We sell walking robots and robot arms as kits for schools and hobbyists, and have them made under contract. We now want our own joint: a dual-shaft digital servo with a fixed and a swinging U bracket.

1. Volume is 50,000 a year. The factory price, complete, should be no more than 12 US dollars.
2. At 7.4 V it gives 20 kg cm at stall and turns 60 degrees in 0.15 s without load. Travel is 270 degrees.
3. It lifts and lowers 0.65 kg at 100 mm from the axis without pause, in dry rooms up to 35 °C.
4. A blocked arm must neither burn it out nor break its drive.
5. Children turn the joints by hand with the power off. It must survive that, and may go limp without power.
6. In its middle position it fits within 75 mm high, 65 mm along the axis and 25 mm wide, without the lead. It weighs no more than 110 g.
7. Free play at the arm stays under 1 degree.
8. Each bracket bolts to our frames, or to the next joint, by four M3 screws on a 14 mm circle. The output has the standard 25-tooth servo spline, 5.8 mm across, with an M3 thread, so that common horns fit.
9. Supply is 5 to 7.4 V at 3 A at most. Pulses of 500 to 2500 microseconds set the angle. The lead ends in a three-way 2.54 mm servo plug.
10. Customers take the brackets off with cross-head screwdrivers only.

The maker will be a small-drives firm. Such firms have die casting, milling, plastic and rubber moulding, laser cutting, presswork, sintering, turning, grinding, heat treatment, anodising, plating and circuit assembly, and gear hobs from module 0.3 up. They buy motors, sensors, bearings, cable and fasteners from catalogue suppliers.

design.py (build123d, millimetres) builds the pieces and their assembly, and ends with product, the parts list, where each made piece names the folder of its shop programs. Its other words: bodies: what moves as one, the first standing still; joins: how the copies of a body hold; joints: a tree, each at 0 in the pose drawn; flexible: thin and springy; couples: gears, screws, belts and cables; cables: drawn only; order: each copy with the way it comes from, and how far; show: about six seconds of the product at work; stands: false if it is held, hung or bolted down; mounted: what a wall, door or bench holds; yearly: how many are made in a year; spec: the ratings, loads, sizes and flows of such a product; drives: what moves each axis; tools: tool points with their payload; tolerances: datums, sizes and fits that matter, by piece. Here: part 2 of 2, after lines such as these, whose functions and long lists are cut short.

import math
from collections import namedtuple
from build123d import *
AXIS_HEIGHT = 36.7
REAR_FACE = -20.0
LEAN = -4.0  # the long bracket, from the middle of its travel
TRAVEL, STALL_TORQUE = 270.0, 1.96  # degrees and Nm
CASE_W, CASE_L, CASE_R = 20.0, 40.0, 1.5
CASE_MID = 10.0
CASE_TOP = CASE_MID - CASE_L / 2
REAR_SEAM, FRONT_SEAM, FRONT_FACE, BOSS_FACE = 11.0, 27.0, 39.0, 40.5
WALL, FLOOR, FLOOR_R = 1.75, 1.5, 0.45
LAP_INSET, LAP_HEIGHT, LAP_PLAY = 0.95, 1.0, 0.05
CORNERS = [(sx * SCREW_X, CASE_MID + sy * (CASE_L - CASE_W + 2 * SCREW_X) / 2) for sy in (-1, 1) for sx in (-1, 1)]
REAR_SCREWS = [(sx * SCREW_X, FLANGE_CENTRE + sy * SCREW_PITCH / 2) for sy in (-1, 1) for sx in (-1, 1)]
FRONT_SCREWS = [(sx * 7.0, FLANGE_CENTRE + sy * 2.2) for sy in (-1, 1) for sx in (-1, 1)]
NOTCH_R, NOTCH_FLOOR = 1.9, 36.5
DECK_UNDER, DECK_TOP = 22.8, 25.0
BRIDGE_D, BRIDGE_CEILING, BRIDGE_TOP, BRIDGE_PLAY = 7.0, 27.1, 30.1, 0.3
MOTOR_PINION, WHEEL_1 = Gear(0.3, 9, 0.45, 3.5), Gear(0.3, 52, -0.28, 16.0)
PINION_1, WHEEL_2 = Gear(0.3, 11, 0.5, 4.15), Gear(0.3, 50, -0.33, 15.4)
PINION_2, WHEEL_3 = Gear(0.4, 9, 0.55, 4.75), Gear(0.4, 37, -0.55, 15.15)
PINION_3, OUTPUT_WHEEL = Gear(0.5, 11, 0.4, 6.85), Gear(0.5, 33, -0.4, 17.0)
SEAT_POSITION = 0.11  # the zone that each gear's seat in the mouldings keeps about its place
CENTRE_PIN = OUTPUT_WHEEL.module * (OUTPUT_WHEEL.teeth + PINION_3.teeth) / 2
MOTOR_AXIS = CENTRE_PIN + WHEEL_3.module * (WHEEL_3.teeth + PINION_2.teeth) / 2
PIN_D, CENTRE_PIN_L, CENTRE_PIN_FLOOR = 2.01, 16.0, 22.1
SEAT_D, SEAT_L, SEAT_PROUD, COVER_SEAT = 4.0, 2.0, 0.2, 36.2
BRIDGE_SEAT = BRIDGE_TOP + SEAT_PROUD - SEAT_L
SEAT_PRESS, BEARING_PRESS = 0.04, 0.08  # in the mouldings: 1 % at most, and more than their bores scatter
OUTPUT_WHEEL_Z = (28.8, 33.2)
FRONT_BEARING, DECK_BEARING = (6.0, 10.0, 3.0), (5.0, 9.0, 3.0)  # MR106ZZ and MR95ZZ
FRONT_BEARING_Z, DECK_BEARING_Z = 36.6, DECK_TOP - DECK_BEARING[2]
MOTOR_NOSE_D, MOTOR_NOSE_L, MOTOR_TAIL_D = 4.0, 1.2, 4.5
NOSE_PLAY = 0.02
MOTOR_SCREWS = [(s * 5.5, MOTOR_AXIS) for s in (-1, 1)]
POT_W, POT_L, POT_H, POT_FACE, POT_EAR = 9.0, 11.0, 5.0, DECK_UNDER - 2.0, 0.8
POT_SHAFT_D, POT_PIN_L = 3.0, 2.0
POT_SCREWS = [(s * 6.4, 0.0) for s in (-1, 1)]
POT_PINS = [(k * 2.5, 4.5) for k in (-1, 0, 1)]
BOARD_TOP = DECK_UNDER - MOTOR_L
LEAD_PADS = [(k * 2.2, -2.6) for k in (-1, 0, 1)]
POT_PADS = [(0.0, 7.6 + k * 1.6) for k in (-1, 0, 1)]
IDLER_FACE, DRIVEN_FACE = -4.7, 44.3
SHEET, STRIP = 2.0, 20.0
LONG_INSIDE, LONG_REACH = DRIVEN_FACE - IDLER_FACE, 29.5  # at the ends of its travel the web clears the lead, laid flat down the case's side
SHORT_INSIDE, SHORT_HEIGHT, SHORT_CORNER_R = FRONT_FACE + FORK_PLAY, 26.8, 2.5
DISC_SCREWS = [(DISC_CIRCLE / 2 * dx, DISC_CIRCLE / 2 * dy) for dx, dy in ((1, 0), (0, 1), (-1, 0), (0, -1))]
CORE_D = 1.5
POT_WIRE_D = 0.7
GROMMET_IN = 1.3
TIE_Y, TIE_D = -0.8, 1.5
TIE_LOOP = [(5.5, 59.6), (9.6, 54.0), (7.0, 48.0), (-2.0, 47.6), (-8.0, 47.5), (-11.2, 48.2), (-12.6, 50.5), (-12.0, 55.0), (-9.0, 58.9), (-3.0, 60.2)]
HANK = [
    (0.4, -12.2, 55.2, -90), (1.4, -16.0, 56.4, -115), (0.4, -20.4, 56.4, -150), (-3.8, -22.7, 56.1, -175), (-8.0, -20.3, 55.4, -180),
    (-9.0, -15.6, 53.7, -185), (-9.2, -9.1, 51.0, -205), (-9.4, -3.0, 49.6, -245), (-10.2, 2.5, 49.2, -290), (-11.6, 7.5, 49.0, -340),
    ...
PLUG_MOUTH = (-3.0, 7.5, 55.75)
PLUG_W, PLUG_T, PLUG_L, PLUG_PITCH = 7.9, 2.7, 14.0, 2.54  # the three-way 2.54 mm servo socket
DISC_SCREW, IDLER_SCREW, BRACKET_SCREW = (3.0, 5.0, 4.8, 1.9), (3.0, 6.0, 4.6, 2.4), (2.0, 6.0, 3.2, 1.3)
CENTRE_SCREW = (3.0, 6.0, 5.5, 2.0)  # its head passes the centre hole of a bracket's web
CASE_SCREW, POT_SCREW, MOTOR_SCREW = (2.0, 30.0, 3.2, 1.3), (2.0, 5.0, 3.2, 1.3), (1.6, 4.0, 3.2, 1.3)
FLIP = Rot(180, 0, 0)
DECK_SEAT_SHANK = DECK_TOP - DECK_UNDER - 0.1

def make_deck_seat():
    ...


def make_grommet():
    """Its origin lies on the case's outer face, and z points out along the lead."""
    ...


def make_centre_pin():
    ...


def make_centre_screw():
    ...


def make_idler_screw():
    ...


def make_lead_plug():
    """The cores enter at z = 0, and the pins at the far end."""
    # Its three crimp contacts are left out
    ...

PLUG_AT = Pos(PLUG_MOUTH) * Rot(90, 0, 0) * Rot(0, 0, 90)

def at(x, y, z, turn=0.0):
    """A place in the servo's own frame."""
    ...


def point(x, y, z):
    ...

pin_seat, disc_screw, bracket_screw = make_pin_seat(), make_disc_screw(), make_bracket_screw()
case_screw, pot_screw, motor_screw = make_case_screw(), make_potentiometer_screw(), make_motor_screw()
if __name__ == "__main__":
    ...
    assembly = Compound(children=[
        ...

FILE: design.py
        at(0, CENTRE_PIN, DECK_TOP - DECK_SEAT_SHANK) * make_deck_seat(),  # Deck seat-1
        at(0, MOTOR_AXIS, BRIDGE_SEAT) * pin_seat,  # Pin seat-1
        at(0, CENTRE_PIN, COVER_SEAT + SEAT_L) * FLIP * pin_seat,  # Pin seat-2
        at(0, MOTOR_AXIS, COVER_SEAT + SEAT_L) * FLIP * pin_seat,  # Pin seat-3
        at(0, CENTRE_PIN, CENTRE_PIN_FLOOR) * make_centre_pin(),  # Centre pin-1
        at(0, CASE_TOP, REAR_SEAM) * Rot(90, 0, 0) * make_grommet(),  # Grommet-1
        PLUG_AT * make_lead_plug(),  # Lead plug-1
        *[at(x, y, DECK_TOP) * motor_screw for x, y in MOTOR_SCREWS],  # Motor screw
        *[at(x, y, POT_FACE - POT_EAR) * FLIP * pot_screw for x, y in POT_SCREWS],  # Potentiometer screw
        *[at(x, y, NOTCH_FLOOR) * case_screw for x, y in CORNERS],  # Case screw
        *[at(x, y, -SHEET) * FLIP * bracket_screw for x, y in REAR_SCREWS],  # Bracket screw
        *[at(x, y, SHORT_INSIDE + SHEET) * bracket_screw for x, y in FRONT_SCREWS],  # Bracket screw
        *[at(0, 0, IDLER_FACE - SHEET, LEAN) * Pos(x, y) * FLIP * Rot(0, 0, 30) * disc_screw for x, y in DISC_SCREWS],  # Disc screw
        *[at(0, 0, DRIVEN_FACE + SHEET, LEAN) * Pos(x, y) * Rot(0, 0, 30) * disc_screw for x, y in DISC_SCREWS],  # Disc screw
        at(0, 0, DRIVEN_FACE, 30) * make_centre_screw(),  # Centre screw-1
        at(0, 0, IDLER_FACE, -30) * FLIP * make_idler_screw(),  # Idler screw-1
    ])


def copies(name, last, first=1):
    return [f"{name}-{k}" for k in range(first, last + 1)]


def made(folder, material, finish, **more):
    return {"folder": folder, "material": material, "finish": finish, **more}


def screw(name, size, pitch, thread=None):
    d, length = size[:2]
    return {"bought": name, "material": "steel", "finish": "nickel",
            "threads": [{"male": True, "d": d, "pitch": pitch, "from": [0, 0, (thread or length) - length], "to": [0, 0, -length]}]}


def hinge(name, body, y, **more):
    return {"name": name, "type": "hinge", "on": "frame", "moves": body, "at": point(0, y, OUTPUT_WHEEL_Z[0]), "axis": [0, 1, 0], **more}


def put(names, way, travel):
    return {"put": names if isinstance(names, list) else [names], "from": way, "travel": travel}


def gear_seats(bearing, *seats):
    """Bores as (y, z, diameter), the centre pin's seat first. The datums are the front seam, that seat and the output bearing's."""
    output, *skins = [[0, round(y + d / 2, 2), z] for y, z, d in (bearing, *seats)]
    return {"datums": [[CASE_W / 2 - LAP_INSET / 2, CASE_MID, FRONT_SEAM], skins[0], output],
            "features": [{"at": skin, "position": SEAT_POSITION} for skin in skins]}


def lead_core(k, finish):
    """From its pad through the grommet and round the hank into the plug; k is 1 for brown, 0 for red and -1 for orange."""
    middle, up, pad = [Vector(row[:3]) for row in HANK], Vector(0, 0, 1), LEAD_PADS[k + 1]
    riser = [Vector(point(k * CORE_D, y, REAR_SEAM)) for y in (CASE_TOP + WALL + GROMMET_IN, CASE_TOP - 0.5)]
    ends = [Vector(point(0, CASE_TOP - 5, REAR_SEAM)), *middle, Vector(PLUG_MOUTH)]
    places = []
    for before, here, after, (*_, roll) in zip(ends, middle, ends[2:], HANK):
        side = (after - before).cross(up).normalized()
        across = side.cross((after - before).normalized()) * math.cos(math.radians(roll)) + side * math.sin(math.radians(roll))
        places.append(here + across * k * CORE_D)
    contact = Vector(PLUG_MOUTH) + up * k * PLUG_PITCH
    chain = [ends[0] + Vector(k * CORE_D, 0, 0), *places, contact]
    ways = [((b - a).normalized() + (c - b).normalized()).normalized() for a, b, c in zip(chain, chain[1:], chain[2:])]
    route = [(point(*pad, BOARD_TOP), FRONT), *[(p, up) for p in riser], *zip(places, ways), (contact, REAR), (contact + Vector(0, -2.5, 0), REAR)]
    return {"d": CORE_D, "finish": finish, "through": [["frame", [round(v, 2) for v in p], [round(v, 3) for v in way]] for p, way in route]}


def lead_tie():
    """A white tie wire, wound once round the hank."""
    ring = [Vector(x, TIE_Y, z) for x, z in TIE_LOOP]
    ways = [(after - before).normalized() for before, after in zip(ring[-1:] + ring, ring[1:] + ring[:1])]
    route = [["frame", list(p), [round(v, 3) for v in way]] for p, way in zip(ring, ways)]
    return {"d": TIE_D, "finish": "white plastic", "through": route + route[:1]}


def pot_wire(pin, pad, finish):
    """With a loop of slack, so that the board can be lifted."""
    (x, y), tip, r = pin, POT_FACE - POT_H - POT_PIN_L, 3 * POT_WIRE_D
    up, down, low = [0, 0, 1], [0, 0, -1], tip - 3 * r
    route = [(point(x, y, tip), REAR), (point(x, y - r, tip - r), up), (point(x, y - 2 * r, tip - 2 * r), REAR), (point(x, y - r, low), down),
             (point(x / 2, pad[1] - r, low), down), (point(*pad, BOARD_TOP), REAR)]
    return {"d": POT_WIRE_D, "finish": finish, "through": [["frame", p, way] for p, way in route]}


FRONT, REAR = [0, 1, 0], [0, -1, 0]
MOTOR = "brushed DC motor 15.5 x 18, 7.4 V, 21500 rpm, stall 8.5 mNm at 2.7 A, knurled 1.5 shaft"
POT = "servo potentiometer 5 kOhm, 330 degree track, split 3 mm shaft 2.6 across its sprung flats, with three leads"
# The bearings' wide internal clearance, 0.013 to 0.02, allows for their pressed outer rings
FRONT_BALLS, DECK_BALLS = "ball bearing MR106ZZ 6 x 10 x 3, clearance MC5", "ball bearing MR95ZZ 5 x 9 x 3, clearance MC5"
CASE_PLASTIC = "#26282a plastic"
GEAR_STEEL = "case-hardening steel 16MnCr5"

product = {
    "name": "Dual-shaft digital robot servo with U brackets",
    "yearly": 50000,
    "pieces": {
        "Short bracket": made("short_bracket", "aluminium 5052-H32", "aluminium"),
        "Long bracket": made("long_bracket", "aluminium 5052-H32", "aluminium"),
        "Rear cover": made("rear_cover", "PA6-GF30", CASE_PLASTIC),
        "Middle case": made("middle_case", "PA6-GF30", CASE_PLASTIC),
        "Gear cover": made("gear_cover", "PA6-GF30", CASE_PLASTIC),
        "Driven disc": made("driven_disc", "aluminium 6061-T6", "aluminium"),
        "Idler disc": made("idler_disc", "aluminium 6061-T6", "aluminium"),
        "Idler bush": made("idler_bush", "acetal (POM)", "black plastic"),
        "Output shaft": made("output_shaft", "sintered steel", "steel"),
        "Output gear": made("output_gear", GEAR_STEEL, "steel"),
        "Third pinion": made("third_pinion", GEAR_STEEL, "steel"),
        "Third wheel": made("third_wheel", GEAR_STEEL, "steel"),
        "Second pinion": made("second_pinion", GEAR_STEEL, "steel"),
        "Second wheel": made("second_wheel", GEAR_STEEL, "steel"),
        "First pinion": made("first_pinion", GEAR_STEEL, "steel"),
        "First wheel": made("first_wheel", "brass C360", "brass"),
        "Motor pinion": made("motor_pinion", "brass C360", "brass"),
        "Pin seat": made("pin_seat", "brass C360", "brass"),
        "Deck seat": made("deck_seat", "brass C360", "brass"),
        "Grommet": made("grommet", "TPU", "black rubber"),
        "Control board": made("control_board", "FR4", "green"),
        "Motor": {"bought": MOTOR, "material": "steel", "finish": "zinc steel", "grams": 15,
                  "threads": [{"male": False, "d": MOTOR_SCREW[0], "pitch": 0.35, "from": [x, 0, 0], "to": [x, 0, -2.5]} for x, _ in MOTOR_SCREWS]},
        "Motor shaft": {"bought": MOTOR, "material": "steel", "finish": "steel", "grams": 0.3},
        "Potentiometer": {"bought": POT, "material": "PBT", "finish": "black plastic", "grams": 1.2},
        "Potentiometer shaft": {"bought": POT, "material": "acetal", "finish": "black plastic", "grams": 0.1, "flexible": True},
        "Front bearing outer": {"bought": FRONT_BALLS, "material": "bearing steel", "finish": "steel", "grams": 0.5},
        "Front bearing inner": {"bought": FRONT_BALLS, "material": "bearing steel", "finish": "steel", "grams": 0.25},
        "Deck bearing outer": {"bought": DECK_BALLS, "material": "bearing steel", "finish": "steel", "grams": 0.4},
        "Deck bearing inner": {"bought": DECK_BALLS, "material": "bearing steel", "finish": "steel", "grams": 0.2},
        "Centre pin": {"bought": "hardened and ground dowel pin 2 p6 x 16, 0.01 oversize, length 15.8 to 16", "material": "bearing steel", "finish": "steel"},
        "Lead plug": {"bought": "servo plug, 3-way 2.54 mm, keyed, with crimp contacts, 3 A", "material": "PA6", "finish": "black plastic", "grams": 0.5},
        "Motor screw": screw("cross pan head screw M1.6 x 4 with locking patch", MOTOR_SCREW, 0.35),
        "Potentiometer screw": screw("cross pan head thread-forming screw 2 x 5", POT_SCREW, -0.6),
        "Case screw": screw("cross pan head thread-forming screw 2 x 30", CASE_SCREW, -0.6, 8),
        "Bracket screw": screw("cross pan head thread-forming screw 2 x 6", BRACKET_SCREW, -0.6),
        "Disc screw": screw("cross pan head screw M3 x 5 with locking patch", DISC_SCREW, 0.5),
        "Centre screw": screw("cross pan head screw M3 x 6 with locking patch", CENTRE_SCREW, 0.5),
        "Idler screw": screw("cross flanged pan head thread-forming screw 3 x 6", IDLER_SCREW, -1.0),
    },
    "bodies": {
        "frame": ["Short bracket-1"],
        "arm": ["Long bracket-1", "Driven disc-1", "Idler disc-1", "Idler bush-1", "Output shaft-1", "Output gear-1", "Potentiometer shaft-1",
                "Front bearing inner-1", "Deck bearing inner-1", "Centre screw-1", *copies("Disc screw", 8)],
        "gear 3": ["Third pinion-1", "Third wheel-1"],
        "gear 2": ["Second pinion-1", "Second wheel-1"],
        "gear 1": ["First pinion-1", "First wheel-1"],
        "rotor": ["Motor shaft-1", "Motor pinion-1"],
    },
    "joins": [
        ["Motor pinion-1", "Motor shaft-1", "press"],  # on the shaft's knurl, which is drawn plain
        ["First pinion-1", "First wheel-1", "press"],
        ["Second pinion-1", "Second wheel-1", "press"],
        ["Third pinion-1", "Third wheel-1", "press"],
        ["Output shaft-1", "Output gear-1", "press"],
        ["Idler bush-1", "Idler disc-1", "press"],
        ["Centre pin-1", "Deck seat-1", "press"],
        ["Deck seat-1", "Middle case-1", "press"],  # the seats are knurled, and drawn plain
        ["Pin seat-1", "Middle case-1", "press"],
        ["Pin seat-2", "Gear cover-1", "press"],
        ["Pin seat-3", "Gear cover-1", "press"],
        ["Deck bearing outer-1", "Middle case-1", "press"],  # both bearings are also trapped between a lip and the shaft's shoulder
        ["Front bearing outer-1", "Gear cover-1", "press"],
        ["Control board-1", "Motor-1", "solder"],
        ["Motor-1", "Middle case-1", "glue"],  # heat-conducting silicone beds the can against the case's walls and the board's thermistor
    ],
    "joints": [
        hinge("J1", "arm", 0, range=[-TRAVEL / 2 - LEAN, TRAVEL / 2 - LEAN]),
        hinge("gear 3", "gear 3", CENTRE_PIN),
        hinge("gear 2", "gear 2", MOTOR_AXIS),
        hinge("gear 1", "gear 1", CENTRE_PIN),
        hinge("rotor", "rotor", MOTOR_AXIS),
    ],
    "couples": [
        {"follows": "gear 3", "drive": "J1", "ratio": -OUTPUT_WHEEL.teeth / PINION_3.teeth, "between": ["Third pinion-1", "Output gear-1"]},
        {"follows": "gear 2", "drive": "gear 3", "ratio": -WHEEL_3.teeth / PINION_2.teeth, "between": ["Second pinion-1", "Third wheel-1"]},
        {"follows": "gear 1", "drive": "gear 2", "ratio": -WHEEL_2.teeth / PINION_1.teeth, "between": ["First pinion-1", "Second wheel-1"]},
        {"follows": "rotor", "drive": "gear 1", "ratio": -WHEEL_1.teeth / MOTOR_PINION.teeth, "between": ["Motor pinion-1", "First wheel-1"]},
    ],
    # 8.5 mNm x 324 x 71 % = 1.96 Nm at stall and 7.4 V, a third of it steady; 21500 rpm / 324 = 0.15 s for 60 degrees without load.
    # The steady torque costs the winding 1.1 W at most to hold, and 1.4 W to lift and lower without pause: about 70 K at 40 K/W.
    "drives": [{"joint": "J1", "by": ["Motor-1", "Motor shaft-1"], "rated": 0.65, "peak": STALL_TORQUE, "speed": 400, "brake": False}],
    # The payload on the web asks the same torque as 0.65 kg at 100 mm; the torque above the steady one accelerates it
    "tools": [{"on": "Long bracket-1", "payload_kg": 2.2,
               "at": list((Pos(0, REAR_FACE + (IDLER_FACE + DRIVEN_FACE) / 2, AXIS_HEIGHT) * Rot(0, LEAN, 0) * Pos(0, 0, LONG_REACH)).position)}],
    # VIN: 5 to 7.4 V and 3 A from the host, by the plug and the red and brown cores to J1; the host stops the joint by cutting it.
    # +3V3: under 5 mA from the regulator U2, for the controller U1 and the potentiometer.
    # Motor: 2.7 A at stall from the H-bridge Q1 to Q4, through its two tags, which are soldered into the board at M1.
    # Protection: U1 reads the bridge's current on the shunt R8, and chops it at 2.8 A, also in a reversal; after 2 s of stall it
    # cuts back to 0.9 A. It reads the can's temperature on the thermistor R11, and lets the motor go from 85 until 65 degrees C.
    # Potentiometer: +3V3, wiper and ground by three wires to RV1; the wiper goes to U1's converter.
    # Command: pulses of 500 to 2500 microseconds by the orange core to J1 and U1.
    "cables": [
        # The lead is one flat ribbon, drawn as its three cores
        lead_core(1, "#4a2a26 plastic"), lead_core(0, "#c8141e plastic"), lead_core(-1, "#f08018 plastic"),
        *[pot_wire(pin, pad, finish) for pin, pad, finish in zip(POT_PINS, POT_PADS, ("red plastic", "white plastic", "black plastic"))],
        lead_tie(),
    ],
    "order": [
        put("Middle case-1", FRONT, 30),
        put(["Deck seat-1", "Pin seat-1"], FRONT, 12),
        put(["Deck bearing outer-1", "Deck bearing inner-1"], FRONT, 12),
        put(["Potentiometer-1", "Potentiometer shaft-1"], REAR, 25),
        put(copies("Potentiometer screw", 2), REAR, 25),
        {"group": "motor", "steps": [{"put": ["Motor-1", "Motor shaft-1"]}, put("Motor pinion-1", FRONT, 6)]},
        put("@motor", REAR, 25),
        put(copies("Motor screw", 2), FRONT, 20),
        # The lead comes with grommet and plug on it. It and the potentiometer's leads are soldered to the board outside the case;
        # then the board is set on its posts and the motor's tags, and the grommet in its notch.
        put(["Control board-1", "Grommet-1", "Lead plug-1"], REAR, 25),
        {"group": "gear 1", "steps": [{"put": ["First wheel-1"]}, put("First pinion-1", FRONT, 5)]},
        {"put": ["@gear 1"], "path": [[0, 0, 2.5], [0, 15, 0]]},
        put("Centre pin-1", FRONT, 22),  # through gear 1, and pressed down to its floor
        {"group": "gear 2", "steps": [{"put": ["Second wheel-1"]}, put("Second pinion-1", FRONT, 6)]},
        put("@gear 2", FRONT, 15),
        {"group": "output", "steps": [{"put": ["Output shaft-1"]}, put("Output gear-1", FRONT, 16)]},
        put("@output", FRONT, 18),  # the controller's middle reading sets the potentiometer's flats
        {"group": "gear 3", "steps": [{"put": ["Third wheel-1"]}, put("Third pinion-1", REAR, 8)]},
        put("@gear 3", FRONT, 18),  # pins and meshes are then greased
        {"group": "gear cover", "steps": [{"put": ["Gear cover-1"]}, put(copies("Pin seat", 3, 2), REAR, 15),
                                          put(["Front bearing outer-1", "Front bearing inner-1"], REAR, 16)]},
        put("@gear cover", FRONT, 22),
        put("Rear cover-1", REAR, 15),
        put(copies("Case screw", 4), FRONT, 42),
        put("Short bracket-1", [0, 0, -1], 25),
        put(copies("Bracket screw", 4), REAR, 12),
        put(copies("Bracket screw", 8, 5), FRONT, 12),
        put("Driven disc-1", FRONT, 8),
        {"group": "idler", "steps": [{"put": ["Idler disc-1"]}, put("Idler bush-1", FRONT, 6)]},
        put("@idler", REAR, 8),
        put("Long bracket-1", [math.sin(math.radians(LEAN)), 0, math.cos(math.radians(LEAN))], 40),
        put([*copies("Disc screw", 4), "Idler screw-1"], REAR, 12),
        put([*copies("Disc screw", 8, 5), "Centre screw-1"], FRONT, 12),
    ],
    "show": [
        {"move": {"J1": 60}, "seconds": 0.8},
        {"move": {"J1": TRAVEL / 2 - LEAN - 5}, "seconds": 1.0},
        {"move": {"J1": -LEAN}, "seconds": 1.2},
        {"move": {"J1": -TRAVEL / 2 - LEAN + 5}, "seconds": 1.5},
        {"move": {"J1": 0}, "seconds": 1.5},
    ],
    # All four meshes are set from the centre pin's seat; the moulds' core pins are corrected after the first shots
    "tolerances": {
        "Middle case": gear_seats((0, DECK_TOP - 1, DECK_BEARING[1] - BEARING_PRESS), (CENTRE_PIN, DECK_TOP - 1, SEAT_D - SEAT_PRESS),
                                  (MOTOR_AXIS, BRIDGE_TOP - 1, SEAT_D - SEAT_PRESS), (MOTOR_AXIS, DECK_UNDER + 1, MOTOR_NOSE_D + NOSE_PLAY)),
        "Gear cover": gear_seats((0, FRONT_BEARING_Z + 1, FRONT_BEARING[1] - BEARING_PRESS), (CENTRE_PIN, COVER_SEAT + 1, SEAT_D - SEAT_PRESS),
                                 (MOTOR_AXIS, COVER_SEAT + 1, SEAT_D - SEAT_PRESS)),
    },
    "stands": False,
    "mounted": ["Short bracket-1"],
    "spec": {
        "grams": 95,  # an estimate: a 60 g servo with its brackets, discs and screws
        "volts": 7.4,
        "loads": [{"joint": "J1", "newton_metres": STALL_TORQUE}],
        "mates": [["Long bracket-1", "PCD 14"], ["Short bracket-1", "PCD 14"]],
    },
}
